## Six-axis laser welding robot arm

**Who and why**
- For builders of closed welding booths who join sheet-metal frames and housings.
- They need one arm that carries the welding head, and all that feeds it, round a large workpiece.
- We supply the arm with its head, cable and hose pack, and floor stand. Table, laser source and cabinet are the customer's.

**Volume and cost**
- 150 a year.
- Middle of the market: price matters, but after accuracy and uptime.

**Performance**
- Payload 50 kg, centre of mass up to 100 mm ahead of the tool flange and 100 mm off its axis.
- Reach at least 1,800 mm, from the swing axis to the wrist centre.
- 150°/s on the three main axes, 250°/s on the three wrist axes.
- Swing a full circle, wrist bend ±110°, forearm roll and tool turn ±320°.
- Returns to a taught point within 0.1 mm.

**Safety**
- Holds any pose with full load when power fails.
- Mechanical end stops on the three main axes, good for full speed and full load.

**Must fit**
- Floor: M24 anchors. All that stands still fits 750 × 700 mm, plugs excluded.
- Total mass up to 1,200 kg.
- Tool flange ISO 9409-1-80-6-M8.
- Supply 200 V three-phase, 5 kW.
- Laser fibre: 1,070 nm, 7 mm jacket, QBH plug, bend radius not under 200 mm.
- At the head: cooling water at 4 bar, air at 6 bar, argon, 0.8 mm filler wire and camera signals.

**Environment and service**
- Indoors, with spatter, fume and stray laser light.
- The optical part that spatter wears out is changed within five minutes, without re-teaching.

# The design

## What 50 kg asks of each joint

The worst pose is the arm stretched level. I choose 240 mm from swing axis to shoulder, an 840 mm lower arm, and a wrist 950 mm ahead of the elbow and 150 mm above it. Full reach is 240 + 840 + √(950² + 150²) = 2,042 mm. At 1,800 mm and shoulder height the elbow is still bent by 60°, so welding there stays away from the straight-arm position, where the joints lose control of the radius.

With the load's centre 2.10 m from the shoulder, and links estimated at 171, 69, 23 and 9 kg, the shoulder holds 9.81 × (50 × 2.10 + 171 × 0.42 + 69 × 0.9 + 23 × 1.44 + 9 × 1.8) ≈ 2,830 N m. The same sum gives about 880 N m at the elbow. The bend and the roll hold up to 50 × 9.81 × 0.293 + 9 ≈ 153 N m, and the turn 50 × 9.81 × 0.1 = 49 N m.

| Axis | Static load, N m | Reducer, rated N m | Motor × ratio, N m | Motor speed / limit, rpm |
|---|---|---|---|---|
| Swing | none, upright | 1,960 | 28.4 × 128.3 = 3,640 | 3,210 / 4,000 |
| Shoulder | 2,830 | 3,136 | 28.4 × 141 = 4,000 | 3,525 / 4,000 |
| Elbow | 880 | 1,078 | 9.6 × 141 = 1,350 | 3,525 / 4,000 |
| Roll | 153 | 300 | 2.4 × 99 = 238 | 4,125 / 6,000 |
| Bend | 153 | 178 | 2.4 × 128.6 = 309 | 5,360 / 6,000 |
| Turn | 49 | 87 | 2.4 × 100 = 240 | 4,170 / 6,000 |

The shoulder has the least to spare, so the links must be weighed early. Each reducer brings its own output bearing. At the swing these take 8,820 N m of tilt, against roughly 3,800 N m from the stretched arm and the turret.

## Four choices that set the layout

| Question | Chosen | Alternative, and why it loses |
|---|---|---|
| Swing motor | 140 mm off the axis, by a 30 to 110 tooth pair into a hollow reducer | On the axis: it fills the centre, and the 32 mm harness would have to wrap round the outside |
| Wrist motors | Three behind the elbow, with shafts through the forearm | At the wrist: the bend's and turn's motors, 6.7 kg, would sit about 1.1 m further out and take 6.7 × 9.81 × 1.1 = 72 N m of the 306 that the shoulder has to spare |
| Lower arm | Ductile iron | Aluminium: the same section bends about 2.4 times as far (170 against 72 GPa) |
| Lines across the tool's turn | A loose coil in a case on the fork | A conduit on to the head: it would have to wrap round the fork by a turn each way |

## Two shafts in one forearm

The forearm is a Ø110 tube with an 11 mm wall. Just ahead of its root flange the payload bends it with 50 × 9.81 × 0.955 = 468 N m, or 6 MPa on 77,100 mm³. Even the elbow's peak of 2,690 N m would give only 35 MPa, against a yield near 165; fatigue at the tapped holes is still to be worked out. The section is there for stiffness.

The roll turns the tube itself. The bend runs by belt to a Ø25 tube shaft and a mitre pair. The turn runs by a Ø12 shaft inside that one, a mitre pair, a belt in the fork's side and a second mitre pair. Bare, the Ø12 shaft would whirl at about 1,400 rpm, far below the 4,170 it needs. Two bronze bushes cut it into spans of about 345 mm and lift that to about 12,000 rpm, if the tube stays stiff. The tube is the weaker of the two: taken as hinged at its ends, it would whirl with its load near 4,200 rpm, hardly above the 4,170 it runs at. The paired bearings at its wrist end raise that, but a test must show by how much; if too little, the tube needs a bearing midway. The wrist axes influence one another through these shafts, and the controller must correct for it.

## Getting light, water, gas and wire to the nozzle

The arm's harness rises through the swing axis and crosses shoulder and elbow in a Ø53 conduit. A second conduit, Ø34, runs from the elbow to the fork and slides through a ring on the forearm. The two part at a multi-coupling, so the wrist's harness, which wears first, is changed alone.

The coil is 3,025 mm long with 5¼ turns, a mean radius of 3,025 ÷ (2π × 5.25) = 92 mm. One turn either way takes it to 77 or 113 mm. That fits between the Ø104 hub and the Ø254 inside of the case, but no fibre in it can keep 200 mm. Side by side the Ø21 turns need 5.25 × 21 = 110 mm, and the case is 93 deep: it must grow, or their layers be worked out.

In the head, a collimating lens of 100 mm focal length and a focusing lens of 300 mm lie in line, with a camera looking along the beam. A cover glass in a drawer, held by one set screw, takes the spatter, and an air jet ahead of it blows most of the spatter aside. Dowels at each joint from the collision sensor to the side nozzle keep the tool point when a piece is changed.

## Stopping a runaway

The lower arm meets a Ø80 × 50 polyurethane buffer 1° past each end of its range; the elbow meets Ø45 × 36 ones. I estimate 1.4 kJ and 320 J for them; the motors' spin and push must still be added. A fixed swing stop would cost part of the full circle, so a dog drags a sliding steel stop to the end of its slots, 3° past ±180°. At full speed this stop bends and may not hold. The wrist axes have soft limits only.

## Making 150 a year

This volume pays for sand-casting patterns, but not for dies. As a rule the sand castings get 1.5° of draft and 4 mm of stock on machined faces.

| Pieces | Material | Process |
|---|---|---|
| Stand | S235 plate | laser cut, welded, then seat faced and reamed |
| Base | cast iron | sand cast, milled |
| Turret, lower arm | ductile iron | sand cast with cores, milled |
| Elbow housing, forearm, wrist housing, fork | A356-T6 | sand cast with cores, machined |
| Coil case | A356 | investment cast, for its 3 mm walls |
| Motor plate, cheek, covers, head bodies | 6061-T6 | milled or turned |
| Spur gears | 16MnCr5 | turned, hobbed, case-hardened |
| Shafts, coupling, tool flange | C45 | turned; splines hardened |
| Mast, guards, boxes, brackets | S235, DC01 | laser cut, folded, coated |
| Conduit horn, head cover, coil lids | PA12 | sintered from powder: free shapes without tooling |

Motors, reducers, mitre gears, bearings, seals, belts, optics, camera, wire drives and the collision sensor are bought.

## Building and servicing it

The stand is welded and machined, and the base dowelled to it. Turret and swing reducer go on from above and are screwed from below. Shoulder drive, lower arm, elbow and forearm follow. The wrist is built on a bench with both long shafts and slid into the forearm; then come the bend's belt and the three wrist motors. Mast, brackets, head and harnesses close the build; most of the stops have gone on with their links.

A lidded window reaches the elbow's belt, and the encoder battery is changed from outside. Each joint has a reamed hole in both links for a gauge that sets its zero.

## Against the brief

- Payload 50 kg: not shown yet. At 2,830 of 3,136 N m the shoulder has under a tenth to spare, on link masses still to be weighed; if they are heavier, it needs a larger reducer.
- Reach: met, 2,042 mm.
- Speeds: within every motor's rpm limit. Whether the shoulder's motor still gives 20 N m at 3,525 rpm, to lift the stretched arm, must be read off its torque curve; the tube shaft's whirl at full bend speed is to be tested.
- Travel: met at the joints, with swing ±180°, bend ±125°, roll and turn ±360°. The hose pack's life at the ends is to be tested.
- Repeatability 0.1 mm: to be tested.
- Holding without power: met. The brakes hold 44 × 141 = 6,200 N m at the shoulder, 2,820 at the elbow and at least 317 at the wrist.
- End stops: to be tested at full speed on the elbow; **missed** at the shoulder, whose buffers push with 160 kN at 0.2 m in front and 0.325 m behind, tilt the swing reducer by some 32,000 and 52,000 N m against its 8,820, and must become softer and longer; **missed** at the swing, whose stop bends and may not hold. The strips beside its slots may yield at the drive's peak torque. Before release this stop must be changed to stop the stretched, loaded arm from 150°/s, though it may bend in doing so, and be tested so from both sides.
- Floor area: met, 670 × 615 mm with the cable duct; eight Ø26 holes take the anchors.
- Mass: met on the budget of 1,040 kg.
- Supply 5 kW: **missed** at the peak, since lifting the stretched arm at 150°/s takes 2,830 × 2.62 = 7.4 kW. A power limit or an energy store must be worked out, then tested on a real weld cycle; the motors' ratings add up to 13 kW.
- Tool flange: met, six M8 on Ø80, a Ø50 recess and a Ø8 pin hole.
- Fibre plug: met. Fibre radius 200 mm: **missed**. I expect about 52 mm at the plug, 55 mm over the roll and 28 to 44 mm at the coil's holders near the ends of the turn. Before release the fibre must be led to the head from the roof, clear of the arm's clips and the coil, with no bend under 200 mm. How far swing, roll and turn can then go has to be worked out, and may fall short of the travel above.
- Water, air, argon, wire and signals: each has its own line. The flow at 4 and 6 bar through 11 m of 6 mm hose is still to be worked out, and so is the wire's drag: at a friction of 0.1 the coil alone raises it e^3.3 = 27 times, so it may need a straighter way.
- Glass change in five minutes, without re-teaching: to be tested.
- Spatter, fume and stray light: to be tested, above all on the plastic conduits and head cover.
- Price: not costed.

Two more points stay open. Conduits and hoses also flex tightly near the ends of the elbow's and wrist's travel: their radii must be checked against the makers' limits, and their lengths changed to suit. And with the shoulder far back the gas box can meet the stand's cable duct, the swing stop and the base's eye bolts, so the customer's controller must keep those zones closed, by limits that we have still to work out and send with the arm. The changes to the stops and the fibre are not in the model yet: it still has the hard buffers, the weak stop, and the fibre led through the arm's clips and the coil.

design.py (build123d, millimetres) builds the pieces and their assembly, and ends with product, the parts list, where each made piece names the folder of its shop programs. Its other words: bodies: what moves as one, the first standing still; joins: how the copies of a body hold; joints: a tree, each at 0 in the pose drawn; stops: copies that meet at the end of a range; couples: gears, screws, belts and cables; followers: pushed along until they touch; order: each copy with the way it comes from, and how far; show: about six seconds of the product at work; stands: false if it is held, hung or bolted down; mounted: what a wall, door or bench holds; pushed: stays until it is moved on; yearly: how many are made in a year; spec: the ratings, loads, sizes and flows of such a product; turn: leaves its place by turning; drives: what moves each axis; tools: tool points with their payload; harnesses: wires and cables with their ends, holds and runs, cut to length; tolerances: datums, sizes and fits that matter, by piece. Part 1 of 7:

FILE: design.py
"""Six-axis laser welding robot arm, 50 kg, with its welding head, dress pack and stand."""

import math
from bisect import bisect
from dataclasses import dataclass, replace
from functools import cache
from itertools import accumulate

from build123d import *


# ---------------------------------------------------------------- axes
STAND_H = 160
SHOULDER_X, SHOULDER_Z = 240, 545  # from the swing axis and the base's sole
LOWER_ARM = 840
OFFSET = 150  # of the forearm above the elbow axis
FOREARM = 950
FLANGE_X = 175  # wrist centre to tool flange
SWING, SHOULDER, ELBOW, ROLL, BEND, TURN = -26, 42, 16, 20, 80, 8
# The arm's travel; the elbow's is counted from the lower arm and is an estimate
RANGES = {"swing": (-180, 180), "shoulder": (-90, 135), "elbow": (-145, 70), "roll": (-360, 360), "bend": (-125, 125), "turn": (-360, 360)}
ROLL_ZERO = 90  # with the roll at zero, the bend's axis stands upright and the conduit's support lies on top

# Each link has a frame with x forward, y to the robot's left and z up; castings and their brackets are drawn in it.
BASE = Pos(0, 0, STAND_H) * Rot(0, 0, -90)
TURRET = BASE * Rot(0, 0, SWING)
ARM = TURRET * Pos(SHOULDER_X, 0, SHOULDER_Z) * Rot(0, SHOULDER, 0)
CASING = ARM * Pos(0, 0, LOWER_ARM) * Rot(0, ELBOW, 0)
FORE = CASING * Pos(0, 0, OFFSET) * Rot(ROLL_ZERO + ROLL, 0, 0)
WRIST = FORE * Pos(FOREARM, 0, 0)
FORK = WRIST * Rot(0, BEND, 0)
TOOL = FORK * Pos(FLANGE_X, 0, 0) * Rot(TURN, 0, 0)
MOUNT_X = -190  # where axis 6 meets the welding head
HEAD = TOOL * Rot(0, 0, -90) * Pos(-MOUNT_X, 0, 0)  # x runs along the beam, y away from the flange, z toward the head's underside

# ---------------------------------------------------------------- shop standards
DRAFT = 1.5
SLOPE = math.tan(math.radians(DRAFT))
STOCK = 4  # on cast faces that are machined
FIT = 0.04  # off the diameter of a spigot or a shaft that slides in
PRESS, LIGHT_PRESS = 0.02, 0.01  # interference; the light one leaves a small bearing its play
LEAD = 0.8  # lead-in chamfer
GAP = 0.05  # between the fixed and the turning part of a bought unit
SHIM_T = 0.5  # nominal; picked in steps of 0.05 to set a mitre pair's backlash and tooth contact
CONTACT_WASHER = (8.2, 18, 1.4)  # its teeth bite through the paint, and earth the sheet
PITCH = {3: 0.5, 4: 0.7, 5: 0.8, 6: 1, 8: 1.25, 10: 1.5, 12: 1.75, 16: 2, 20: 2.5}
TAP_DRILL = {3: 2.5, 4: 3.3, 5: 4.2, 6: 5, 8: 6.8, 10: 8.5, 12: 10.2, 16: 14, 20: 17.5}
CLEARANCE = {3: 3.4, 4: 4.5, 5: 5.5, 6: 6.6, 8: 9, 10: 11, 12: 13.5, 16: 17.5, 20: 22}
CAP_HEAD = {3: (5.5, 2.5), 4: (7, 3), 5: (8.5, 4), 6: (10, 5), 8: (13, 6), 10: (16, 8), 12: (18, 10), 16: (24, 14), 20: (30, 17)}  # ISO 4762: head, key
BUTTON_HEAD = {3: (5.7, 2), 4: (7.6, 2.5), 5: (9.5, 3), 6: (10.5, 4), 8: (14, 5)}  # ISO 7380
COUNTERBORE = {3: 6.5, 4: 8, 5: 10, 6: 11, 8: 15, 10: 18, 12: 20, 16: 26, 20: 33}
CLINCH = {5: (6.4, 8.7, 2), 6: (8.7, 11, 4)}  # self-clinching nuts: shank, body, height
KEYS = {12: (4, 4, 2.5), 19: (6, 6, 3.5), 24: (8, 7, 4), 25: (5, 5, 2.5), 35: (10, 8, 5)}  # DIN 6885 by shaft: width, height, depth in it; the 25 tube takes a small one
UP = (Align.CENTER, Align.CENTER, Align.MIN)
DOWN = (Align.CENTER, Align.CENTER, Align.MAX)
WAYS = {"+x": (1, 0, 0), "-x": (-1, 0, 0), "+y": (0, 1, 0), "-y": (0, -1, 0), "+z": (0, 0, 1), "-z": (0, 0, -1)}


def facing(way, x=0, y=0, z=0, turn=0):
    """The plane through (x, y, z) that looks that way. Its first axis is x (y where it looks along x), turned by turn."""
    plane = Plane((x, y, z), x_dir=(0, 1, 0) if way[1] == "x" else (1, 0, 0), z_dir=WAYS[way])
    return Plane(plane.location * Rot(0, 0, turn))


def flipped(plane):
    return Plane(plane.origin, x_dir=plane.x_dir, z_dir=-plane.z_dir)


def polar(radius, angle):
    return radius * math.cos(math.radians(angle)), radius * math.sin(math.radians(angle))


def ring(circle, count, start=0):
    return tuple(polar(circle / 2, start + 360 * k / count) for k in range(count))


def corners(w, h):
    return (w / 2, h / 2), (-w / 2, h / 2), (-w / 2, -h / 2), (w / 2, -h / 2)


def oblong(w, h, r, x=0, y=0):
    """A rounded rectangle, as the four circles in its corners."""
    return tuple((x + a, y + b, r) for a, b in corners(w - 2 * r, h - 2 * r))


def tangents(circles):
    """The straights of a band laid anticlockwise round the circles (x, y, r)."""
    for (x0, y0, r0), (x1, y1, r1) in zip(circles, [*circles[1:], circles[0]]):
        out = math.atan2(y1 - y0, x1 - x0) - math.acos((r0 - r1) / math.hypot(x1 - x0, y1 - y0))
        yield (x0 + r0 * math.cos(out), y0 + r0 * math.sin(out)), (x1 + r1 * math.cos(out), y1 + r1 * math.sin(out))


def band(plane, circles):
    """The sketch that such a band encloses."""
    straights = list(tangents(circles))
    with BuildSketch(plane) as sketch:
        with BuildLine():
            for (a, b), (c, _) in zip(straights, straights[1:] + straights[:1]):
                Line(a, b)
                TangentArc(b, c, tangent=Vector(b) - Vector(a))
        make_face()
    return sketch.sketch


def outline(plane, points, radius=0):
    """A polygon's sketch, with its corners rounded."""
    with BuildSketch(plane) as sketch:
        with BuildLine():
            Polyline(*points, close=True)
        make_face()
        if radius:
            fillet(sketch.vertices(), radius)
    return sketch.sketch


def turned(profile, plane=Plane.XY, mode=Mode.ADD):
    """Revolves the (radius, height) profile about the plane's normal."""
    section = Plane(plane.origin, x_dir=plane.x_dir, z_dir=-plane.y_dir)
    return revolve(outline(section, profile), Axis(plane.origin, plane.z_dir), mode=mode)


def stepped(outside, inside=(), z=0, edge=0.5, sharp=None):
    """The profile of a turned piece. outside and inside: (diameter, up to this height) from z upward; every outer corner is chamfered, but for those at the height sharp."""
    def chain(steps):
        return [p for (d, top), low in zip(steps, [z, *(s[1] for s in steps)]) for p in ((d / 2, low), (d / 2, top))]

    points = chain(outside) + chain(inside or [(0, outside[-1][1])])[::-1]
    profile = []
    for a, b, c in zip(points[-1:] + points, points, points[1:] + points[:1]):
        u, v = Vector(b) - Vector(a), Vector(c) - Vector(b)
        size = min(edge, 0.4 * u.length, 0.4 * v.length)
        if b[0] and b[1] != sharp and u.cross(v).Z > 0 and size >= 0.2:
            profile += [tuple(Vector(b) - u.normalized() * size)[:2], tuple(Vector(b) + v.normalized() * size)[:2]]
        else:
            profile.append(b)
    return profile


def cut_grooves(*grooves):
    """Each: the floor's diameter, from, to."""
    for d, z0, z1 in grooves:
        turned([(d / 2, z0), (2 * d, z0), (2 * d, z1), (d / 2, z1)], mode=Mode.SUBTRACT)


def drafted(sketch, way, ahead, behind, mode=Mode.ADD):
    """Extrudes a sketch on the parting to both sides, with draft."""
    halves = [Solid.extrude_taper(sketch.face() if sketch.face().normal_at().dot(Vector(WAYS[way])) * side > 0 else -sketch.face(), Vector(WAYS[way]) * side * length, DRAFT)
              for side, length in ((1, ahead), (-1, behind)) if length]
    return add(halves[0].fuse(*halves[1:]) if halves[1:] else halves[0], mode=mode)


def ridged(profile, plane, pull):
    """A turned blank that lies on the parting: its two end faces slope away from there."""
    r, (z0, *_, z1) = max(r for r, _ in profile) + 1, sorted(z for _, z in profile)
    side, lean = Plane(plane.origin, x_dir=plane.z_dir, z_dir=plane.z_dir.cross(Vector(WAYS[pull]))), SLOPE * r
    with BuildPart() as blank:
        turned(profile, plane)
        extrude(outline(side, [(z0, 0), (z0 + lean, -r), (z1 - lean, -r), (z1, 0), (z1 - lean, r), (z0 + lean, r)]), r, both=True, mode=Mode.INTERSECT)
    return add(blank.part)


def bend_radius(t):
    """Inside a bend: plate cracks sooner than sheet."""
    return t if t <= 6 else 1.5 * t


def bent(plane, line, t):
    """The section of a sheet t thick along the middle line."""
    points = [Vector(p) for p in line]
    ways = [(b - a).normalized() for a, b in zip(points, points[1:])]
    pairs = list(zip([ways[0], *ways], [*ways, ways[-1]]))
    lefts = [Vector(-(u + v).Y, (u + v).X) * (t / 2 / (1 + u.dot(v))) for u, v in pairs]
    with BuildSketch(plane) as sketch:
        with BuildLine():
            Polyline(*(p + n for p, n in zip(points, lefts)), *[p - n for p, n in zip(points, lefts)][::-1], close=True)
        make_face()
        for p, n, (u, v) in list(zip(points, lefts, pairs))[1:-1]:
            inward = n if u.cross(v).Z > 0 else -n
            fillet(sketch.vertices().sort_by_distance(p + inward)[0], bend_radius(t))
            fillet(sketch.vertices().sort_by_distance(p - inward)[0], bend_radius(t) + t)
    return sketch.sketch


# ---------------------------------------------------------------- machined features: each lies below its plane, and the tool comes along the normal
@dataclass(frozen=True)
class Holes:
    """Drilled to depth. kind: "drill", "tap" (d is the thread), "ream" or "flat" (a counterbore). over: metal above the plane; tip: the drill's angle."""
    plane: Plane
    points: tuple
    d: float
    depth: float
    kind: str = "drill"
    through: bool = False
    over: float = 0
    tip: float = 140

    @property
    def drilled(self):
        return self.depth + (3 * PITCH[self.d] if self.kind == "tap" and not self.through else 0)

    def solids(self):
        r, core = self.d / 2, TAP_DRILL[self.d] / 2 if self.kind == "tap" and not self.through else self.d / 2
        point = 0 if self.through or self.kind == "flat" else core / math.tan(math.radians(self.tip / 2))
        side = [(r, self.over), (r, -self.depth)] + [(core, -self.depth), (core, -self.drilled)] * (core < r)
        hole = Solid.revolve(outline(Plane.XZ, [(0, self.over), *side, (0, -self.drilled - point)]).face(), 360, Axis.Z)
        return [self.plane.location * Pos(p) * hole for p in self.points]


@dataclass(frozen=True)
class Seat:
    """A round recess. cored: the hole that is there before; island: a journal left standing; fit: H7, with a lead-in."""
    plane: Plane
    d: float
    depth: float
    cored: float = 0
    over: float = 0
    island: float = 0
    fit: bool = False

    def solids(self):
        r, i = self.d / 2, self.island / 2
        mouth = [(r + LEAD, 0), (r, -LEAD)] if self.fit and not i else [(r, self.over)]
        inner = [(i, -LEAD), (i - LEAD, 0)] if i else [(0, self.over)]
        return [self.plane.location * Solid.revolve(outline(Plane.XZ, [*mouth, (r, -self.depth), (i, -self.depth), *inner]).face(), 360, Axis.Z)]


@dataclass(frozen=True)
class Pocket:
    """A recess or window within a band round circles."""
    plane: Plane
    circles: tuple
    depth: float
    over: float = 0

    def solids(self):
        return [Solid.extrude(band(self.plane.offset(self.over), self.circles).face(), self.plane.z_dir * -(self.depth + self.over))]


@dataclass(frozen=True)
class Flat:
    """An open face, w by h, from which the stock over it is milled."""
    plane: Plane
    w: float
    h: float
    over: float

    def solids(self):
        return [self.plane.location * Solid.make_box(self.w, self.h, self.over, Plane((-self.w / 2, -self.h / 2, 0)))]


@dataclass(frozen=True)
class Groove:
    """For a circlip, in a bore."""
    plane: Plane
    d: float
    width: float
    bore: float

    def solids(self):
        return [Solid.make_cylinder(self.d / 2, self.width, self.plane.offset(-self.width))]


def machine(*features):
    for feature in features:
        add(feature.solids(), mode=Mode.SUBTRACT)


@dataclass(frozen=True)
class Bolting:
    """A pattern of screws. plane: the joint face in the link's frame, looking toward the heads; grip: from there to the heads."""
    frame: Location
    plane: Plane
    points: tuple
    m: int
    length: int
    grip: float
    kind: str = "ISO4762"

    def tapped(self, through=0):
        return Holes(self.plane, self.points, self.m, through or math.ceil(self.length - self.grip + 2 * PITCH[self.m]), "tap", bool(through))

    def clear(self, over=0):
        return Holes(self.plane.offset(self.grip), self.points, CLEARANCE[self.m], self.grip, through=True, over=over)

    def sunk(self, depth, over=0):
        return Holes(self.plane.offset(self.grip + depth), self.points, COUNTERBORE[self.m], depth, "flat", over=over)

    def clinched(self, t):
        return Holes(self.plane, self.points, CLINCH[self.m][0], t, through=True)

    def nuts(self, t):
        return [self.frame * self.plane.location * Pos(*p, -t) * Rot(180, 0, 0) for p in self.points]

    def places(self):
        return [self.frame * self.plane.location * Pos(*p, self.grip) for p in self.points]


@dataclass(frozen=True)
class Pinning:
    """Dowels, half on each side of a joint face; of two, the second is a diamond pin. plane: that face, looking away from the piece that they are pressed into."""
    frame: Location
    plane: Plane
    points: tuple
    d: int = 6
    length: int = 16

    def seats(self, through=0):
        return Holes(self.plane, self.points, self.d, through or self.length / 2, "ream", bool(through))

    def mates(self, through=0):
        return Holes(flipped(self.plane), tuple((x, -y) for x, y in self.points), self.d, through or self.length / 2 + 0.5, "ream", bool(through))

    def place(self, k):
        """Its x points away from the first dowel."""
        x, y = (b - a for a, b in zip(self.points[0], self.points[k]))
        return self.frame * self.plane.location * Pos(*self.points[k], -self.length / 2) * Rot(0, 0, math.degrees(math.atan2(y, x)))


def zero_hole(way, x, y, z):
    """Each joint has one in both its links. At the axis's zero they stand side by side and take a two-pin gauge, by which the encoder is set"""
    return Holes(facing(way, x, y, z), ((0, 0),), 5, 7, "ream")


def threads(*tapped):
    """The product's entries for the tapped holes of a bought piece."""
    return [{"male": False, "d": h.d, "pitch": PITCH[h.d], "from": tuple(h.plane.from_local_coords((*p, 0))), "to": tuple(h.plane.from_local_coords((*p, -h.depth)))}
            for h in tapped for p in h.points]


# ---------------------------------------------------------------- lofted links
def section(x, y0, y1, z0, z1, n, mid):
    """The outline across X at x: y0 to y1 wide at the parting mid, z0 to z1 high. n: 2 an ellipse, 6 nearly square."""
    y, half, edges = (y0 + y1) / 2, (y1 - y0) / 2, []
    for high in (z1 - mid, z0 - mid):
        lean = 2 * SLOPE * abs(high)
        turns = [k * math.pi / 400 for k in range(401)]
        rise = [abs(math.sin(t)) ** (2 / n) if 0 < k < 400 else 0 for k, t in enumerate(turns)]
        fine = [Vector(x, y + (half - lean * r) * math.copysign(abs(math.cos(t)) ** (2 / n), math.cos(t)), mid + high * r) for t, r in zip(turns, rise)]
        run = [0, *accumulate((b - a).length for a, b in zip(fine, fine[1:]))]
        spots = [(bisect(run, s := run[-1] * k / 12) - 1, s) for k in range(1, 12)]
        points = [fine[0], *(fine[i] + (fine[i + 1] - fine[i]) * ((s - run[i]) / (run[i + 1] - run[i])) for i, s in spots), fine[-1]]
        ways = [Vector(0, -lean, way * high).normalized() * (run[-1] / 12) for way in (1, -1)]
        edges.append(Edge.make_spline(points, ways, parameters=list(range(13)), scale=False))
    return Wire(edges)


def even(rows, count=16):
    """Rows at even steps, on curves that pass through the given ones and never overshoot them."""
    steps = [b[0] - a[0] for a, b in zip(rows, rows[1:])]
    rates = [[(v - u) / h for u, v in zip(a, b)] for a, b, h in zip(rows, rows[1:], steps)]
    slopes = [rates[0], *([2 * p * q / (p + q) if p * q > 0 else 0 for p, q in zip(a, b)] for a, b in zip(rates, rates[1:])), rates[-1]]
    for i in range(count):
        s, k = i * sum(steps) / (count - 1), 0
        while k < len(steps) - 1 and s > steps[k]:
            s, k = s - steps[k], k + 1
        t, h = s / steps[k], steps[k]
        yield [(1 + 2 * t) * (1 - t) ** 2 * a + t * (1 - t) ** 2 * h * p + t * t * (3 - 2 * t) * b + t * t * (t - 1) * h * q for a, b, p, q in zip(rows[k], rows[k + 1], slopes[k], slopes[k + 1])]


def lofted(rows, mid, at, wall=0, span=(-math.inf, math.inf)):
    """A smooth solid along X through rows (x, y0, y1, z0, z1, n); with wall, the room inside it over the span."""
    return Solid.make_loft([at * section(x, y0 + wall, y1 - wall, z0 + wall, z1 - wall, n, mid) for x, y0, y1, z0, z1, n in even(rows) if span[0] <= x <= span[1]])


# ================================================================ bought parts
@cache
def make_screw(kind, m, length):
    across, key = (CAP_HEAD if kind == "ISO4762" else BUTTON_HEAD)[m]
    r, high = across / 2, m if kind == "ISO4762" else 0.55 * m
    head = [(r, 0), (r, 0.9 * high), (r - 0.1 * high, high)] if kind == "ISO4762" else [(r, 0), (r, 0.15 * high), (0.9 * r, 0.4 * high), (0.4 * r, high)]
    with BuildPart() as screw:
        turned([(0, -length), (m / 2 - 0.6, -length), (m / 2, 0.6 - length), (m / 2, 0), *head, (0, high)])
        with BuildSketch(Plane.XY.offset(high)):
            RegularPolygon(key / 2, 6, major_radius=False)
        extrude(amount=-0.55 * high, mode=Mode.SUBTRACT)
    return screw.part


@cache
def make_set_screw(m, length):
    with BuildPart() as screw:
        turned([(0, -length), (m / 2 - 0.6, -length), (m / 2, 0.6 - length), (m / 2, 0), (0, 0)])
        with BuildSketch():
            RegularPolygon(m / 4, 6, major_radius=False)
        extrude(amount=-0.4 * length, mode=Mode.SUBTRACT)
    return screw.part


@cache
def make_clinch_nut(m):
    shank, body, high = CLINCH[m]
    with BuildPart() as nut:
        turned(stepped([(shank, 0), (body, high)], [(m, high)], -0.9, 0))
    return nut.part


@cache
def make_ring(bore, outside, length, edge=0.0):
    """A pin, washer, bush, lens cell or pane, standing on z = 0."""
    with BuildPart() as part:
        turned(stepped([(outside, length)], [(bore, length)], edge=edge))
    return part.part


@cache
def make_o_ring(bore, cord):
    with BuildPart() as seal:
        Torus((bore + cord) / 2, cord / 2)
    return seal.part


@cache
def make_spring_pin(d, length):
    """ISO 8752 as fitted, standing on z = 0; free, it is half a millimetre wider than its hole."""
    with BuildPart() as pin:
        turned(stepped([(d, length)], [(0.6 * d, length)], edge=0.08 * d))
        Box(d, 0.12 * d, length, align=(Align.MIN, Align.CENTER, Align.MIN), mode=Mode.SUBTRACT)
    return pin.part


def make_diamond_pin(d, length):
    """Its lower half is ground to s6, and is pressed in. The upper keeps two lands across y, so that its distance from the round dowel, along x, may scatter."""
    land, play, tight = d / 6, d / 400, {6: 0.025, 16: 0.035}[d]
    with BuildPart() as pin:
        turned(stepped([(d + tight, length / 2), (d - play, length)], edge=0.1 * d))
        with BuildSketch(Plane.XY.offset(length / 2)):
            Rectangle(2 * d, 2 * d)
            add(outline(Plane.XY, [(0.4 * d, 0), (land / 2, d / 2), (-land / 2, d / 2), (-0.4 * d, 0), (-land / 2, -d / 2), (land / 2, -d / 2)]), mode=Mode.SUBTRACT)
        extrude(amount=length / 2, mode=Mode.SUBTRACT)
    return pin.part


def make_inner_ring(bore, outside, width):
    return make_ring(bore, bore + 0.32 * (outside - bore), width)


def make_outer_ring(bore, outside, width):
    return make_ring(bore + 0.32 * (outside - bore) + 0.4, outside, width, 0.3)


@cache
def make_key(shaft, length):
    """A parallel key with round ends as it lies in its shaft, on the side +x, from z = 0 up."""
    width, height, depth = KEYS[shaft]
    with BuildPart() as key:
        with BuildSketch(Plane.YZ.offset(shaft / 2 - depth)):
            with Locations((0, length / 2)):
                SlotOverall(length, width, rotation=90)
        extrude(amount=height)
    return key.part


def key_seat(shaft, z, length):
    width, _, depth = KEYS[shaft]
    return Pocket(facing("+x", shaft / 2, 0, z + length / 2), ((0, (width - length) / 2, width / 2), (0, (length - width) / 2, width / 2)), depth)


def keyway_top(shaft):
    return shaft / 2 + KEYS[shaft][1] - KEYS[shaft][2] + 0.3


def cut_keyway(shaft, z0, z1):
    with Locations((0, 0, z0)):
        Box(keyway_top(shaft), KEYS[shaft][0], z1 - z0, align=(Align.MIN, Align.CENTER, Align.MIN), mode=Mode.SUBTRACT)


def set_screw_hole(shaft, hub, z, m, turn=0):
    return Holes(Plane(Rot(0, 0, turn) * facing("+y", 0, hub / 2, z).location), ((0, 0),), m, hub / 2 - 0.4 * shaft, "tap", through=True)


def set_screw_place(shaft, z, length):
    return facing("+y", 0, shaft / 2 + length, z).location


def pin_hole(outside, z, d):
    return Holes(facing("+x", outside / 2, 0, z), ((0, 0),), d, outside, "ream", through=True)


def pin_place(length, z):
    return facing("+x", -length / 2, 0, z).location


@cache
def make_circlip(groove, free, thick):
    """DIN 471 or 472: from the groove's floor to the free edge."""
    with BuildPart() as clip:
        with BuildSketch():
            Circle(max(groove, free) / 2)
            Circle(min(groove, free) / 2, mode=Mode.SUBTRACT)
            Rectangle(0.17 * groove, groove, align=(Align.CENTER, Align.MIN), mode=Mode.SUBTRACT)
        extrude(amount=thick)
    return clip.part


@cache
def make_shaft_seal(shaft, outside, width):
    """Free: its rim is 0.3 wider than its seat, and its lip 0.6 narrower than the shaft. Its open side, on z = 0, looks at the grease."""
    r, o, s, w = shaft / 2 - 0.3, outside / 2 + 0.15, (outside - shaft) / 20, width / 10
    with BuildPart() as seal:
        turned([(r + 2 * s, width), (o, width), (o, 0.8 * w), (o - 0.6 * s, 0), (o - 2.5 * s, 0), (o - 2.5 * s, 7.5 * w), (r + 3 * s, 7.5 * w), (r + 3 * s, 0.5 * w), (r + 2 * s, 0.5 * w), (r, 3 * w)])
    return seal.part


def make_eye_bolt():
    """DIN 580 M16."""
    with BuildPart() as eye:
        turned([(0, -27), (7, -27), (8, -26), (8, 0), (17.5, 0), (17.5, 4), (9, 12), (0, 12)])
        with Locations(Plane.XZ * Pos(0, 31)):
            Torus(24.5, 7)
    return eye.part


def make_cover_plug():
    with BuildPart() as plug:
        turned(stepped([(10, 0), (14, 3)], z=-6, sharp=0))
        with BuildSketch(Plane.XY.offset(3)):
            RegularPolygon(2.5, 6, major_radius=False)
        extrude(amount=-5, mode=Mode.SUBTRACT)
    return plug.part


def make_grease_nipple():
    """DIN 71412 A."""
    with BuildPart() as nipple:
        turned([(0, -6), (4, -6), (4, 0), (3, 0), (3, 5), (2.2, 7), (3.25, 9), (2, 11), (0, 11)])
        with BuildSketch():
            RegularPolygon(5.5, 6, major_radius=False)
        extrude(amount=3.5)
    return nipple.part


# ---------------------------------------------------------------- servo motors: the flange's face on z = 0, the shaft up
@dataclass(frozen=True)
class Motor:
    label: str
    square: float
    flange: float
    pilot: float
    circle: float
    m: int
    shaft: float
    reach: float  # of the shaft
    key: float
    stator: float  # lengths, from the flange's face back
    brake: float
    encoder: float
    grams: tuple  # stator, rotor, brake, encoder

    @property
    def body(self):
        return self.circle - CAP_HEAD[self.m][0] - 6  # across its bevelled corners

    @property
    def key_z(self):
        return self.reach - self.key - 2

    @property
    def power_socket(self):
        return self.body / 2 + 8, 0, -self.stator - self.brake / 2

    @property
    def signal_socket(self):
        return 0.33 * self.square + 10, 0, -self.stator - self.brake - self.encoder / 2

    def bolts(self, frame, plane, length, spacer=0):
        """plane: the motor's own."""
        return Bolting(frame, flipped(plane.offset(spacer)), ring(self.circle, 4, 45), self.m, length, self.flange + spacer)


BIG_MOTOR = Motor("AC servo motor 200 V 4.4 kW, 28.4 N m, 71 N m peak, 4000 rpm, with 24 V brake 44 N m and absolute encoder", 180, 18, 114.3, 200, 12, 35, 60, 40, 165, 45, 40, (14500, 6000, 3000, 500))
MID_MOTOR = Motor("AC servo motor 200 V 2 kW, 9.6 N m, 28 N m peak, 4000 rpm, with 24 V brake 20 N m and absolute encoder", 130, 12, 110, 145, 8, 24, 55, 36, 135, 40, 35, (6500, 2600, 1600, 300))
SMALL_MOTOR = Motor("AC servo motor 200 V 750 W, 2.4 N m, 8.4 N m peak, 6000 rpm, with 24 V brake 3.2 N m and absolute encoder", 80, 8, 70, 90, 6, 19, 35, 22, 95, 35, 28, (1900, 700, 600, 150))
PILOT_H = 3


@cache
def make_motor_stator(motor):
    with BuildPart() as stator:
        with BuildSketch():
            RectangleRounded(motor.square, motor.square, 0.1 * motor.square)
            with Locations(*ring(motor.circle, 4, 45)):
                Circle(CLEARANCE[motor.m] / 2, mode=Mode.SUBTRACT)
        extrude(amount=-motor.flange)
        with BuildSketch():
            Rectangle(motor.square - 4, motor.square - 4)
            Rectangle(motor.body, motor.body, rotation=45, mode=Mode.INTERSECT)
        extrude(amount=-motor.stator)
        turned(stepped([(motor.pilot - FIT, PILOT_H)], z=-1))
        with Locations((0, 0, -0.15 * motor.stator + GAP)):
            Cylinder(0.27 * motor.square + 0.5, 0.7 * motor.stator + 2 * GAP, align=DOWN, mode=Mode.SUBTRACT)
        Cylinder(motor.shaft / 2 + GAP, 3 * motor.stator, mode=Mode.SUBTRACT)
    return stator.part


@cache
def make_motor_rotor(motor):
    back = motor.stator + motor.brake
    with BuildPart() as rotor:
        turned(stepped([(motor.shaft, -0.85 * motor.stator), (0.54 * motor.square, -0.15 * motor.stator), (motor.shaft, PILOT_H), (motor.shaft - FIT / 2, motor.reach)], z=1 - back))
        machine(key_seat(motor.shaft, motor.key_z, motor.key))
    return rotor.part


@cache
def make_motor_brake(motor):
    with BuildPart() as brake:
        turned(stepped([(motor.body, -motor.stator)], [(motor.shaft + 1, -motor.stator)], -motor.stator - motor.brake, 2))
        with Locations(facing("+x", *motor.power_socket)):
            Box(motor.brake - 5, motor.brake - 5, 18, align=DOWN)
    return brake.part


@cache
def make_motor_encoder(motor):
    back = motor.stator + motor.brake
    with BuildPart() as encoder:
        with Locations((0, 0, -back)):
            Cylinder(0.33 * motor.square, motor.encoder, align=DOWN)
        fillet(encoder.edges().sort_by(Axis.Z)[0], 4)
        with Locations(facing("+x", *motor.signal_socket)):
            Cylinder(9, 14, align=DOWN)
    return encoder.part


# ---------------------------------------------------------------- reducers: the case's flange seats on z = 0, the output looks up
@dataclass(frozen=True)
class Reducer:
    label: str
    ratio: float
    outside: float
    flange: float
    body: float
    depth: float  # of the body below the seat
    nose: float  # of the case above the seat
    case_screws: tuple  # circle, count, thread, length
    output: float
    face: float  # of the output above the seat
    output_screws: tuple  # circle, count, thread, depth
    input: float
    tail: float  # of the input below the seat
    bore: float
    grams: tuple  # case, output, input

    def case_bolts(self, frame, plane):
        circle, count, m, length = self.case_screws
        return Bolting(frame, plane, ring(circle, count, 180 / count), m, length, self.flange)

    def output_bolts(self, frame, plane, length, grip):
        circle, count, m, _ = self.output_screws
        return Bolting(frame, plane.offset(self.face), ring(circle, count, 180 / count), m, length, grip)

    def output_holes(self):
        circle, count, m, depth = self.output_screws
        return Holes(Plane.XY.offset(self.face), ring(circle, count, 180 / count), m, depth, "tap")

    def seat(self, plane, cored=0):
        return Seat(plane, self.body, self.depth + 1, cored, fit=True)


# All six are sealed toward their output, share the grease of the room behind them, and run on their own output bearings
SWING_REDUCER = Reducer("hollow cycloidal reducer size 200, 35 to 1, 1960 N m, angular contact bearings for 8820 N m, bore 75", 35, 347, 26, 300, 14, 70, (325, 12, 12, 45), 260, 80, (190, 10, 16, 28), 104, 24, 75, (16000, 32000, 3300))
SHOULDER_REDUCER = Reducer("cycloidal reducer size 320, 141 to 1, 3136 N m, angular contact bearings for 7056 N m", 141, 330, 24, 280, 68, 36, (304, 16, 12, 45), 240, 44, (170, 12, 16, 28), 56, 92, 0, (17000, 26000, 1500))
ELBOW_REDUCER = Reducer("cycloidal reducer size 110, 141 to 1, 1078 N m, angular contact bearings for 2940 N m", 141, 244, 16, 198, 40, 27, (222, 12, 10, 35), 170, 34, (124, 10, 12, 22), 42, 162, 0, (6300, 9700, 1500))
ROLL_REDUCER = Reducer("hollow cycloidal reducer size 30, 27 to 1, 300 N m, angular contact bearings for 1400 N m, bore 30", 27, 196, 30, 156, 40, 44, (176, 12, 8, 45), 146, 48, (128, 12, 8, 18), 44, 62, 30, (3600, 5200, 600))
BEND_REDUCER = Reducer("strain wave reducer, unit 32, 100 to 1, 178 N m, crossed roller bearing for 580 N m", 100, 138, 11, 113, 20, 19, (125, 12, 5, 20), 100, 25, (74, 8, 8, 13), 16, 46, 0, (1100, 2000, 80))
TURN_REDUCER = Reducer("strain wave reducer, unit 25, 100 to 1, 87 N m, crossed roller bearing for 258 N m", 100, 110, 9, 86, 19, 14, (98, 12, 5, 20), 76, 18, (62, 6, 6, 11), 10, 38, 0, (600, 870, 30))
RACE = 3  # how far a unit's parts reach into each other


def spigot(d):
    return d - (FIT if d < 180 else 0.16)


@cache
def make_reducer_case(unit):
    bore = unit.output + 2 * GAP
    with BuildPart() as case:
        turned(stepped([(spigot(unit.body), 0), (unit.outside, unit.flange), (unit.body, unit.nose)], [(bore, -0.7 * unit.depth), (bore - 2 * RACE, -0.2 * unit.depth), (bore, unit.nose)], -unit.depth, 0.4))
        machine(unit.case_bolts(Location(), Plane.XY).clear())
    return case.part


@cache
def make_reducer_output(unit):
    bore = unit.input + 2 * GAP
    inside = [(bore, -0.7 * unit.depth - GAP), (bore + 2 * RACE, -0.2 * unit.depth + GAP)] + ([(bore, unit.face)] if unit.bore else [(bore, 1), (0, unit.face)])
    with BuildPart() as output:
        turned(stepped([(unit.output, -0.7 * unit.depth - GAP), (unit.output - 2 * RACE, -0.2 * unit.depth + GAP), (unit.output, unit.nose), (spigot(unit.output), unit.face)], inside, -unit.depth, 0.4))
        machine(unit.output_holes())
    return output.part


def reducer_input_profile(unit):
    top = unit.face - 2 if unit.bore else 0
    return stepped([(unit.input, -0.7 * unit.depth), (unit.input + 2 * RACE, -0.2 * unit.depth), (unit.input, top)], [(unit.bore, top)], -unit.tail, 0.4)


@cache
def make_reducer_input(unit, *features):
    with BuildPart() as shaft:
        turned(reducer_input_profile(unit))
        machine(*features)
    return shaft.part


@cache
def make_input_gear(unit, motor):
    """The reducer's own input gear, bored and keywayed for the motor's shaft."""
    with BuildPart() as shaft:
        turned(reducer_input_profile(unit))
        machine(Seat(facing("-z", z=-unit.tail), motor.shaft, motor.reach - 6, fit=True))
        cut_keyway(motor.shaft, -unit.tail, motor.reach - 6 - unit.tail)
    return shaft.part


# ---------------------------------------------------------------- gears, pulleys and belts
PRESSURE = math.radians(20)
BACKLASH, FINE_BACKLASH = 0.1, 0.04  # off a tooth's thickness; the fine one on ground mitres and on the spline


def gap_half_angle(module, teeth, radius, backlash):
    """Half the angle between two involute teeth at that radius."""
    pitch = module * teeth / 2
    slant = math.acos(min(1, pitch * math.cos(PRESSURE) / radius))
    return math.pi / (2 * teeth) + backlash / (2 * pitch) + (math.tan(slant) - slant) - (math.tan(PRESSURE) - PRESSURE)


def gap_flank(module, teeth, backlash):
    """Points up the flank of a tooth gap that lies on +x, from the root to past the tip."""
    radii = [module * (teeth / 2 + h) for h in (-1.25, -0.75, -0.25, 0.25, 0.75, 1.1)]
    return [polar(r, math.degrees(gap_half_angle(module, teeth, r, backlash))) for r in radii]


def gap_wire(flank):
    with BuildLine() as gap:
        left, right = Spline(*flank), Spline(*[(x, -y, *z) for x, y, *z in flank])
        Line(left @ 0, right @ 0)
        Line(left @ 1, right @ 1)
    return gap.wire()


def cut_teeth(module, teeth, z0, z1, backlash=BACKLASH):
    gap = Solid.extrude(Pos(0, 0, z0) * Face(gap_wire(gap_flank(module, teeth, backlash))), (0, 0, z1 - z0))
    add([Rot(0, 0, 360 * (k + 0.5) / teeth) * gap for k in range(teeth)], mode=Mode.SUBTRACT)


def spline_socket(module, teeth):
    """The corners of the broached hole for an involute spline that has a tooth on +x."""
    radii = [module * (teeth / 2 + h) for h in (-1, -0.3, 0.4, 1.2)]
    flank = [(r, 180 / teeth - math.degrees(gap_half_angle(module, teeth, r, 0))) for r in radii]
    return [polar(r, 360 * k / teeth + side * half) for k in range(teeth) for side in (-1, 1) for r, half in flank[::-side]]


@dataclass(frozen=True)
class Mitre:
    module: float
    teeth: int
    front: float  # from the apex
    back: float
    hub: float
    pin_z: float


LARGE_MITRE = Mitre(2, 28, 20, 41, 40, 35.5)
SMALL_MITRE = Mitre(1.5, 20, 10, 28, 22, 23)


@cache
def make_mitre(gear, bore, *features, keyed=False):
    """A ground Zerol mitre gear with its apex at the origin and a tooth on +x. Its teeth are curved by a few tenths, and are drawn straight"""
    pitch, lean = gear.module * gear.teeth / 2, math.sqrt(0.5)
    tip, root = (pitch + lean * gear.module, pitch - lean * gear.module), (pitch - 1.6 * lean * gear.module, pitch + 1.6 * lean * gear.module)
    toe = gear.front / tip[1]
    virtual = gear.teeth / lean
    # the gap of a spur gear on the back cone, which shrinks toward the apex
    flank = [(x * lean, y, 2 * pitch - x * lean) for x, y in gap_flank(gear.module, virtual, FINE_BACKLASH)]
    gap = Solid.make_loft([gap_wire([tuple(f * v for v in p) for p in flank]) for f in (0.8 * toe, 1.08)], ruled=True)
    with BuildPart() as mitre:
        turned([(bore / 2, gear.front), (toe * tip[0], gear.front), tip, root, (gear.hub / 2, root[1]), (gear.hub / 2, gear.back), (bore / 2, gear.back)])
        add([Rot(0, 0, 360 * (k + 0.5) / gear.teeth) * gap for k in range(gear.teeth)], mode=Mode.SUBTRACT)
        machine(*features)
        if keyed:
            cut_keyway(bore, gear.front, gear.back)
    return mitre.part


BELT_PITCH, BELT_W, BELT_T = 5, 15, 1.8
PULLEY_W = 19  # over its flanges


def pulley_d(teeth):
    return round(teeth * BELT_PITCH / math.pi - 1.14, 2)  # HTD 5M


@cache
def make_pulley(teeth, bore, hub, hub_length, *features, recess=0, open_end=False):
    """The hub stands on z = 0, and the toothed rim above it. With an open end it has one flange only, and a cone leads it into its belt."""
    rim, top = pulley_d(teeth), hub_length + PULLEY_W
    with BuildPart() as pulley:
        end = [(rim, top)] if open_end else [(rim, top - 1.5), (rim + 5, top)]
        turned(stepped([(hub, hub_length), (rim + 5, hub_length + 1.5), *end], [(bore, hub_length - 3), (recess, top)] if recess else [(bore, top)], edge=0))
        with BuildSketch(Plane.XY.offset(hub_length + 1.5)):
            with PolarLocations(rim / 2 - 0.6, teeth):
                Circle(1.55)
        extrude(amount=PULLEY_W - (0 if open_end else 3), mode=Mode.SUBTRACT)
        if open_end:
            turned([(rim / 2 - 3, top), (rim / 2 + 1, top - 2.5), (rim / 2 + 1, top)], mode=Mode.SUBTRACT)
        cut_keyway(bore, 0, top)
        machine(*features)
    return pulley.part


def make_belt(teeth, other_teeth, centres, *idlers):
    """Round a pulley at the origin and one on +x, and under idlers (x, y, r) on its back; its teeth are left off"""
    with BuildPart() as belt:
        for extra, mode in ((BELT_T, Mode.ADD), (0, Mode.SUBTRACT)):
            wheels = ((0, 0, pulley_d(teeth) / 2 + extra), (centres, 0, pulley_d(other_teeth) / 2 + extra), *((x, y, extra - BELT_T - r) for x, y, r in idlers))
            extrude(band(Plane.XY, wheels), BELT_W / 2, both=True, mode=mode)
    return belt.part


IDLER_D, IDLER_CORE, IDLER_THROW, IDLER_FOOT, IDLER_W, IDLER_H = 32, 12, 1.5, 2, 17, 24


def make_idler_hub():
    """It is turned by its hexagon about a screw that stands off its centre, and clamped there."""
    with BuildPart() as hub:
        turned(stepped([(IDLER_CORE + 4, IDLER_FOOT - GAP), (IDLER_CORE, IDLER_H)], edge=0))
        with BuildSketch(Plane.XY.offset(IDLER_H)):
            RegularPolygon(7, 6, major_radius=False)
        extrude(amount=IDLER_FOOT + IDLER_W + GAP - IDLER_H)
        machine(Holes(Plane.XY.offset(IDLER_H), ((IDLER_THROW, 0),), CLEARANCE[5], IDLER_H, through=True))
    return hub.part


# ================================================================ stand and base
STAND_TOP, STAND_TOP_T, STAND_TOP_STOCK, STAND_SEAT = 570, 23, 2, 518  # the stock is milled off the base's seat once the stand is welded
STAND_FOOT_BACK, STAND_FOOT_FRONT, STAND_FOOT_W, STAND_FOOT_T = -295, 375, 560, 25
ANCHORS = tuple((x, y) for x in (-250, 325) for y in (-200, -70, 70, 200))  # for M24 floor anchors
WEB_T, WEB_AT, CROSS_WEB_AT = 12, 252, 184  # the webs' inner faces
BRACKET_WAY = (64, 212, 15)  # through foot and top, for the bracket under axis 1
WEB_H = STAND_H - STAND_TOP_T - STAND_FOOT_T
BASE_W, BASE_H, NECK_R, NECK_Z = 500, 160, 222, 208
WELL_R, WELL_Z, VAULT_W, VAULT_TOP, VAULT_Z = 184, 144, 418, 118, 104  # the rooms over and under the deck
RIB_L, RIB_T, RIB_PITCH, BOLT_OUT, BOLT_SIDE = 131, 44, 82, 215, 165
BASE_BACK = -246
TURRET_SOLE = 215
WELL_FLOOR = Plane.XY.offset(WELL_Z - 3)  # faced under the turning case of reducer 1
PANEL_Z, PANEL_T, GASKET_T = 62, 5, 2
PANEL, PANEL_WINDOW = oblong(320, 120, 6), oblong(264, 90, 11)
CABLE_TUBE_D, CABLE_TUBE_BORE, CABLE_TUBE_FLANGE = 70, 62, 8
SWING_SEAT = facing("-z", z=TURRET_SOLE)
DECK_UNDER = facing("-z", z=VAULT_Z + STOCK)

BASE_BOLTS = Bolting(BASE, Plane.XY, corners(2 * BOLT_OUT, 2 * BOLT_SIDE) + corners(2 * BOLT_SIDE, 2 * BOLT_OUT), 20, 160, 136)
EYES = Holes(Plane.XY.offset(BASE_H - 2), corners(400, 400), 16, BASE_H - 2 - VAULT_TOP, "tap", through=True)
SWING_CASE_SCREWS = SWING_REDUCER.case_bolts(TURRET, SWING_SEAT)
SWING_OUTPUT_SCREWS = SWING_REDUCER.output_bolts(BASE, SWING_SEAT, 50, 27)
CABLE_TUBE_SCREWS = Bolting(BASE, DECK_UNDER, ring(90, 4, 45), 6, 20, CABLE_TUBE_FLANGE)
PANEL_FACE = facing("-x", BASE_BACK, 0, PANEL_Z)
PANEL_SCREWS = Bolting(BASE, PANEL_FACE, corners(296, 64) + corners(100, 106), 6, 20, GASKET_T + PANEL_T)
DUCT_X, DUCT_W, DUCT_Y, DUCT_TOP, DUCT_T = -78, 130, 330, 240, 3
BASE_PINS = Pinning(BASE, Plane.XY, ((RIB_PITCH, 190), (-RIB_PITCH, -190)), 16, 32)
EARTH_WASHER, EARTH_GRIP = (5.3, 9, 1.3), 2.5  # each earth lead has a screw of its own, which clamps its ring under a lock washer on a face that is masked from the paint
BASE_EARTH_SCREW = Bolting(BASE, DECK_UNDER, (polar(70, 144),), 5, 10, EARTH_GRIP)
AXIS_BRACKET_T, AXIS_BRACKET_W = 6, 40  # it holds the cables on axis 1, below the base
AXIS_BRACKET_SCREWS = Bolting(BASE, facing("-z"), ((0, -150), (0, -185)), 8, 20, AXIS_BRACKET_T)
# The turret's dog drags the swing stop along the base's rear wall to the end of its slots, 3 degrees past the range. A pad takes the touch, and the tab bears the drive's peak torque.
SWING_STOP_T, SWING_STOP_PLAY, SWING_STOP_TRAVEL, DOG_W = 25, 0.5, 61, 40
TAB_ROOT, TAB_W, STOP_PAD, STOP_PAD_Z = 46, 34, (22, 10), 234
STOP_BUSH_D, STOP_BUSH_L, STOP_SPIGOT = 32, SWING_STOP_T + 2 * SWING_STOP_PLAY, (30, 30)
SWING_STOP_SCREWS = Bolting(BASE, facing("-x", BASE_BACK, 0, 156), ((-90, 0), (90, 0)), 12, 90, STOP_BUSH_L + 6)
STOP_SEATS = (Holes(SWING_STOP_SCREWS.plane, SWING_STOP_SCREWS.points, *STOP_SPIGOT, "ream", tip=118),
              Holes(SWING_STOP_SCREWS.plane.offset(-STOP_SPIGOT[1]), SWING_STOP_SCREWS.points, 12, 32, "tap"))
STOP_BOSS_TOP = 196

STAND_TOP_HOLES = (BASE_BOLTS.tapped(STAND_TOP_T), BASE_PINS.seats())
STAND_CLAMPING = Holes(Plane.XY.offset(STAND_TOP_STOCK), corners(440, 440) + corners(440, 170), 6.6, STAND_TOP_T + STAND_TOP_STOCK, through=True)  # they clamp it on the mill
STAND_FIRST_HOLES = (replace(STAND_CLAMPING, d=14, depth=11, through=False, tip=118), STAND_CLAMPING)


def make_stand_top():
    """The base's seat is flat within 0.1, and its pin holes are reamed in the same set-up."""
    with BuildPart() as plate:
        with BuildSketch(Plane.XY.offset(-STAND_TOP_T)):
            RectangleRounded(STAND_TOP, STAND_TOP, 20)
            Circle(130, mode=Mode.SUBTRACT)  # room for the cables' loop and their bracket
            RectangleRounded(180, 120, 20, align=(Align.MIN, Align.CENTER), mode=Mode.SUBTRACT)
            RectangleRounded(*BRACKET_WAY, align=(Align.CENTER, Align.MIN), mode=Mode.SUBTRACT)
        extrude(amount=STAND_TOP_T + STAND_TOP_STOCK)
        machine(Flat(Plane.XY, STAND_TOP, STAND_SEAT, STAND_TOP_STOCK), *STAND_FIRST_HOLES, *STAND_TOP_HOLES)
    return plate.part


def make_stand_foot():
    with BuildPart() as plate:
        with BuildSketch(Plane.XY.offset(-STAND_H)):
            with Locations((STAND_FOOT_BACK, 0)):
                RectangleRounded(STAND_FOOT_FRONT - STAND_FOOT_BACK, STAND_FOOT_W, 12, align=(Align.MIN, Align.CENTER))
            Circle(150, mode=Mode.SUBTRACT)
            RectangleRounded(*BRACKET_WAY, align=(Align.CENTER, Align.MIN), mode=Mode.SUBTRACT)
            with Locations(*ANCHORS):
                Circle(13, mode=Mode.SUBTRACT)
        extrude(amount=STAND_FOOT_T)
    return plate.part


def make_side_web():
    """Its front end runs out as a gusset."""
    foot, top = STAND_FOOT_FRONT - 15, STAND_TOP / 2 - 10
    with BuildPart() as web:
        extrude(outline(Plane.XY, [(-top, 0), (foot, 0), (foot, 20), (top, WEB_H), (-top, WEB_H)]), WEB_T)
    return web.part


def make_cross_web():
    with BuildPart() as web:
        with BuildSketch():
            Rectangle(2 * WEB_AT, WEB_H, align=(Align.CENTER, Align.MIN))
        extrude(amount=WEB_T)
    return web.part


@cache
def base_blank():
    with BuildPart() as blank:
        drafted(band(Plane.XY.offset(-STOCK), oblong(BASE_W + 4, BASE_W + 4, 32)), "+z", BASE_H + STOCK, 0)
        fillet(blank.edges().group_by(Axis.Z)[-1], 8)
        turned([(0, BASE_H - 5), (NECK_R + 1.5, BASE_H - 5), (NECK_R, NECK_Z), (0, NECK_Z)])
        fillet(blank.edges().filter_by(GeomType.CIRCLE).filter_by(lambda e: e.radius > NECK_R - 1), 6)
        drafted(band(Plane.XY.offset(BASE_H - 20), oblong(62, 264, 10, BASE_BACK + 28.5)), "+z", STOP_BOSS_TOP - BASE_H + 20, 0)  # round the swing stop's bushes
    return blank.part


@cache
def base_cores():
    with BuildPart() as vault:
        with BuildSketch(Plane.XY.offset(-STOCK)) as plan:
            Rectangle(VAULT_W, VAULT_W)
            with PolarLocations(BASE_W / 2, 4), Locations((0, -BOLT_SIDE), (0, BOLT_SIDE)):  # the bolts' bosses
                SlotOverall(2 * (BASE_W / 2 - BOLT_OUT + 26), RIB_T, mode=Mode.SUBTRACT)
            with PolarLocations(BASE_W / 2, 2, 90), GridLocations(0, RIB_PITCH, 1, 3):  # ribs
                SlotOverall(2 * RIB_L, RIB_T, mode=Mode.SUBTRACT)
            with Locations((BASE_W / 2, -RIB_PITCH), (BASE_W / 2, RIB_PITCH)):  # the cables' loop lies between these two
                SlotOverall(2 * RIB_L, RIB_T, mode=Mode.SUBTRACT)
            fillet(plan.vertices().filter_by(lambda v: max(abs(v.X), abs(v.Y)) > VAULT_W / 2 - 0.1), 5)
        extrude(amount=VAULT_TOP + STOCK, taper=1)
        turned([(0, VAULT_Z), (106, VAULT_Z), (112, VAULT_TOP), (0, VAULT_TOP)], mode=Mode.SUBTRACT)  # the pad under reducer 1
        extrude(vault.faces().sort_by(Axis.Z)[0], 30, taper=2)  # print
    with BuildPart() as well:
        turned([(0, WELL_Z), (WELL_R - 2, WELL_Z), (WELL_R, NECK_Z), (WELL_R, NECK_Z + 1), (WELL_R - 3, NECK_Z + 30), (0, NECK_Z + 30)])
        fillet(well.edges().sort_by(Axis.Z)[0], 8)
    with BuildPart() as window:  # and the flat for the panel and the swing stop
        extrude(band(PANEL_FACE, oblong(480, 230, 9, 0, -30)), 50)
        extrude(band(PANEL_FACE, PANEL_WINDOW), -42)
    return vault.part + window.part, well.part


# These holes clamp it on the mill, and are then plugged; the well drains outward, clear of the room behind the panel
BASE_CLAMPING = Holes(Plane.XY.offset(WELL_Z), ring(330, 4, 15) + ring(330, 4, 45), 8, WELL_Z - VAULT_TOP, "tap", through=True)
WELL_DRAIN = Holes(facing("-y", 0, -BASE_W / 2, WELL_Z + 4.5), ((0, 0),), 10, BASE_W / 2 - WELL_R + 14, tip=118)
BASE_CUTS = (
    Flat(facing("-z"), BASE_W + 10, BASE_W + 10, STOCK), BASE_PINS.mates(), AXIS_BRACKET_SCREWS.tapped(),
    Seat(facing("-z", z=VAULT_Z), 228, STOCK),
    Seat(DECK_UNDER, CABLE_TUBE_D, WELL_Z - VAULT_Z - STOCK, fit=True),
    SWING_OUTPUT_SCREWS.clear(), CABLE_TUBE_SCREWS.tapped(), BASE_EARTH_SCREW.tapped(),
    Seat(WELL_FLOOR, SWING_REDUCER.body + 8, 0, CABLE_TUBE_D, WELL_Z - WELL_FLOOR.origin.Z),
    Seat(WELL_FLOOR, SWING_REDUCER.output, WELL_FLOOR.origin.Z - TURRET_SOLE + SWING_REDUCER.face, CABLE_TUBE_D, fit=True),
    BASE_BOLTS.sunk(BASE_H - BASE_BOLTS.grip), BASE_BOLTS.clear(),
    Holes(Plane.XY.offset(BASE_H), EYES.points, 38, 2, "flat"), EYES, BASE_CLAMPING)
BASE_SIDE_HOLES = (PANEL_SCREWS.tapped(), *STOP_SEATS, WELL_DRAIN, zero_hole("-y", 0, -NECK_R - 1, 190))


def casting(blank, cores, cuts):
    with BuildPart() as part:
        add(blank)
        for core in cores:
            add(core, mode=Mode.SUBTRACT)
        machine(*cuts)
    return part.part


def make_base():
    return casting(base_blank(), base_cores(), BASE_CUTS + BASE_SIDE_HOLES)


SWING_STOP = [(192, -32), (192, 32), (TAB_ROOT / 2, 32), (TAB_W / 2, 64), (TAB_W / 2, 90)]  # half of it, from the middle of its slots
STOP_PAD_HOLES = tuple(Holes(facing(way, BASE_BACK - STOP_BUSH_L / 2, side * TAB_W / 2, STOP_PAD_Z), ((0, 0),), 6, 10, "tap") for way, side in (("+y", 1), ("-y", -1)))
STOP_BUSH = stepped([(STOP_SPIGOT[0] - FIT / 2, 0), (STOP_BUSH_D, STOP_BUSH_L), (44, SWING_STOP_SCREWS.grip)], [(CLEARANCE[12], SWING_STOP_SCREWS.grip)], 1 - STOP_SPIGOT[1], sharp=0)


def make_swing_stop():
    face = flipped(SWING_STOP_SCREWS.plane.offset(SWING_STOP_PLAY))
    with BuildPart() as stop:
        with BuildSketch(face):
            add(outline(Plane.XY, [*SWING_STOP, *((-y, z) for y, z in SWING_STOP[::-1])], 4))
            with Locations(*SWING_STOP_SCREWS.points):
                SlotOverall(2 * SWING_STOP_TRAVEL + STOP_BUSH_D, STOP_BUSH_D + 2 * SWING_STOP_PLAY, mode=Mode.SUBTRACT)
        extrude(amount=-SWING_STOP_T)
        machine(*STOP_PAD_HOLES)
    return stop.part

def make_stop_pad():
    with BuildPart() as pad:
        turned(stepped([(6, 0), STOP_PAD], z=-8, edge=1, sharp=0))
    return pad.part


def make_stop_bush():
    with BuildPart() as bush:
        turned(STOP_BUSH)
    return bush.part


CABLE_TUBE_L = 200
CABLE_TUBE = stepped([(108, CABLE_TUBE_FLANGE), (CABLE_TUBE_D - FIT, CABLE_TUBE_L)], [(CABLE_TUBE_BORE, CABLE_TUBE_L)], edge=1.2)
CABLE_TUBE_HOLES = Holes(facing("-z"), CABLE_TUBE_SCREWS.points, CLEARANCE[6], CABLE_TUBE_FLANGE, through=True)


def make_cable_tube():
    with BuildPart() as tube:
        turned(CABLE_TUBE)
        machine(CABLE_TUBE_HOLES)
    return tube.part


def make_tube_grommet():
    """It shuts the cable tube against dust, and lets the harness twist in its lip; the tube's end is z = 0"""
    with BuildPart() as grommet:
        turned(stepped([(CABLE_TUBE_BORE + 0.4, 0), (CABLE_TUBE_D - 2, 3)], [(CABLE_TUBE_BORE - 6, 1.5), (BUNDLE_D + 2, 3)], -10))
    return grommet.part


# ================================================================ turret
DISC_R, DISC_TOP = 238, 296
BARREL_R, BARREL_FAR, BARREL_NEAR = 178, -200, 20
SHOULDER_MOTOR_Y = -80
SWING_MODULE, SWING_TEETH, SWING_PINION_TEETH = 2, 110, 30
SWING_MOTOR_ANGLE = 225
SWING_MOTOR_SEAT = facing("-z", *polar(SWING_MODULE * (SWING_TEETH + SWING_PINION_TEETH) / 2, SWING_MOTOR_ANGLE), DISC_TOP, 270 - SWING_MOTOR_ANGLE)
GEAR_ROOM_R, GEAR_ROOM_TOP, SKIRT = 134, 273, (178, 204, 250)  # the groove inside the skirt: its radii and its top
SEAL = (CABLE_TUBE_D, 90, 10)
SHOULDER_SEAT = facing("+y", SHOULDER_X, BARREL_NEAR, SHOULDER_Z)
SHOULDER_MOTOR_SEAT = facing("+y", SHOULDER_X, SHOULDER_MOTOR_Y, SHOULDER_Z, 180)
# The lower arm meets a buffer face on, 1 degree past each end of its range. Squeezed by half, each takes 1.4 kJ at 160 kN
BUFFER = (80, 50, 8, 12)  # diameter, length, the grip of its screw, and its thread
BUFFER_AT, BUFFER_TILT, LEDGE_END = (314, 148, 274), 30, 192  # the front one stands on a ledge, and leans forward
POST_AT, POST_D, POST_H, POST_HEAD = (-85, 162), 50, 88, 14  # under the rear one
DOG = ((225, 233, 10), (263, 233, 10), (275, 285, 10), (225, 285, 10))
MAST_Y, MAST_BACK, MAST_FRONT, MAST_T = 58, -175, 48, 8
MAST_EAR = (-166, 152, 34)  # under the holder of the conduit's loop
GUARD_Y, GUARD_T = 243, 8
DISC = Plane.XY.offset(DISC_TOP)
ROOF = 10  # stock and draft over the disc's machined places

SWING_MOTOR_SCREWS = BIG_MOTOR.bolts(TURRET, SWING_MOTOR_SEAT, 35)
SHOULDER_CASE_SCREWS = SHOULDER_REDUCER.case_bolts(TURRET, SHOULDER_SEAT)
SHOULDER_MOTOR_SCREWS = BIG_MOTOR.bolts(TURRET, SHOULDER_MOTOR_SEAT, 40)
BUFFER_LEAN = Pos(BUFFER_AT) * Rot(0, BUFFER_TILT, 0)
BUFFER_SCREW = Bolting(TURRET, Plane(BUFFER_LEAN * Rot(-DRAFT, 0, 0)), ((0, 0),), BUFFER[3], 30, BUFFER[2])
REAR_BUFFER_SCREW = Bolting(TURRET, DISC, (POST_AT,), BUFFER[3], 120, POST_H + BUFFER[2])
MAST_SCREWS = Bolting(TURRET, DISC, ((-142, 98), (-142, 128), (-52, 130), (0, 116)), 8, 25, MAST_T + CONTACT_WASHER[2])
GUARD_SCREWS = Bolting(TURRET, DISC, ((-32, 196), (32, 196)), 10, 20, GUARD_T)
SWING_PORTS = Holes(DISC, ((48, 74), (76, 50)), 8, DISC_TOP - GEAR_ROOM_TOP, "tap", through=True)
SHOULDER_PORTS = Holes(flipped(SHOULDER_MOTOR_SEAT), ((0, 106), (0, -106)), 8, 29, "tap", through=True)


def ledge(crest):
    """The circles of the ledge's outline: its root, and two under the buffer's seat. crest: the rear one's place along that seat, and its radius."""
    seat = [(BUFFER_LEAN * Pos(along, 0, SLOPE * BUFFER_AT[1] - r), r) for along, r in ((BUFFER[0] / 2, 7), crest)]
    return ((150, 282, 17), *((place.position.X, place.position.Z, r) for place, r in seat))
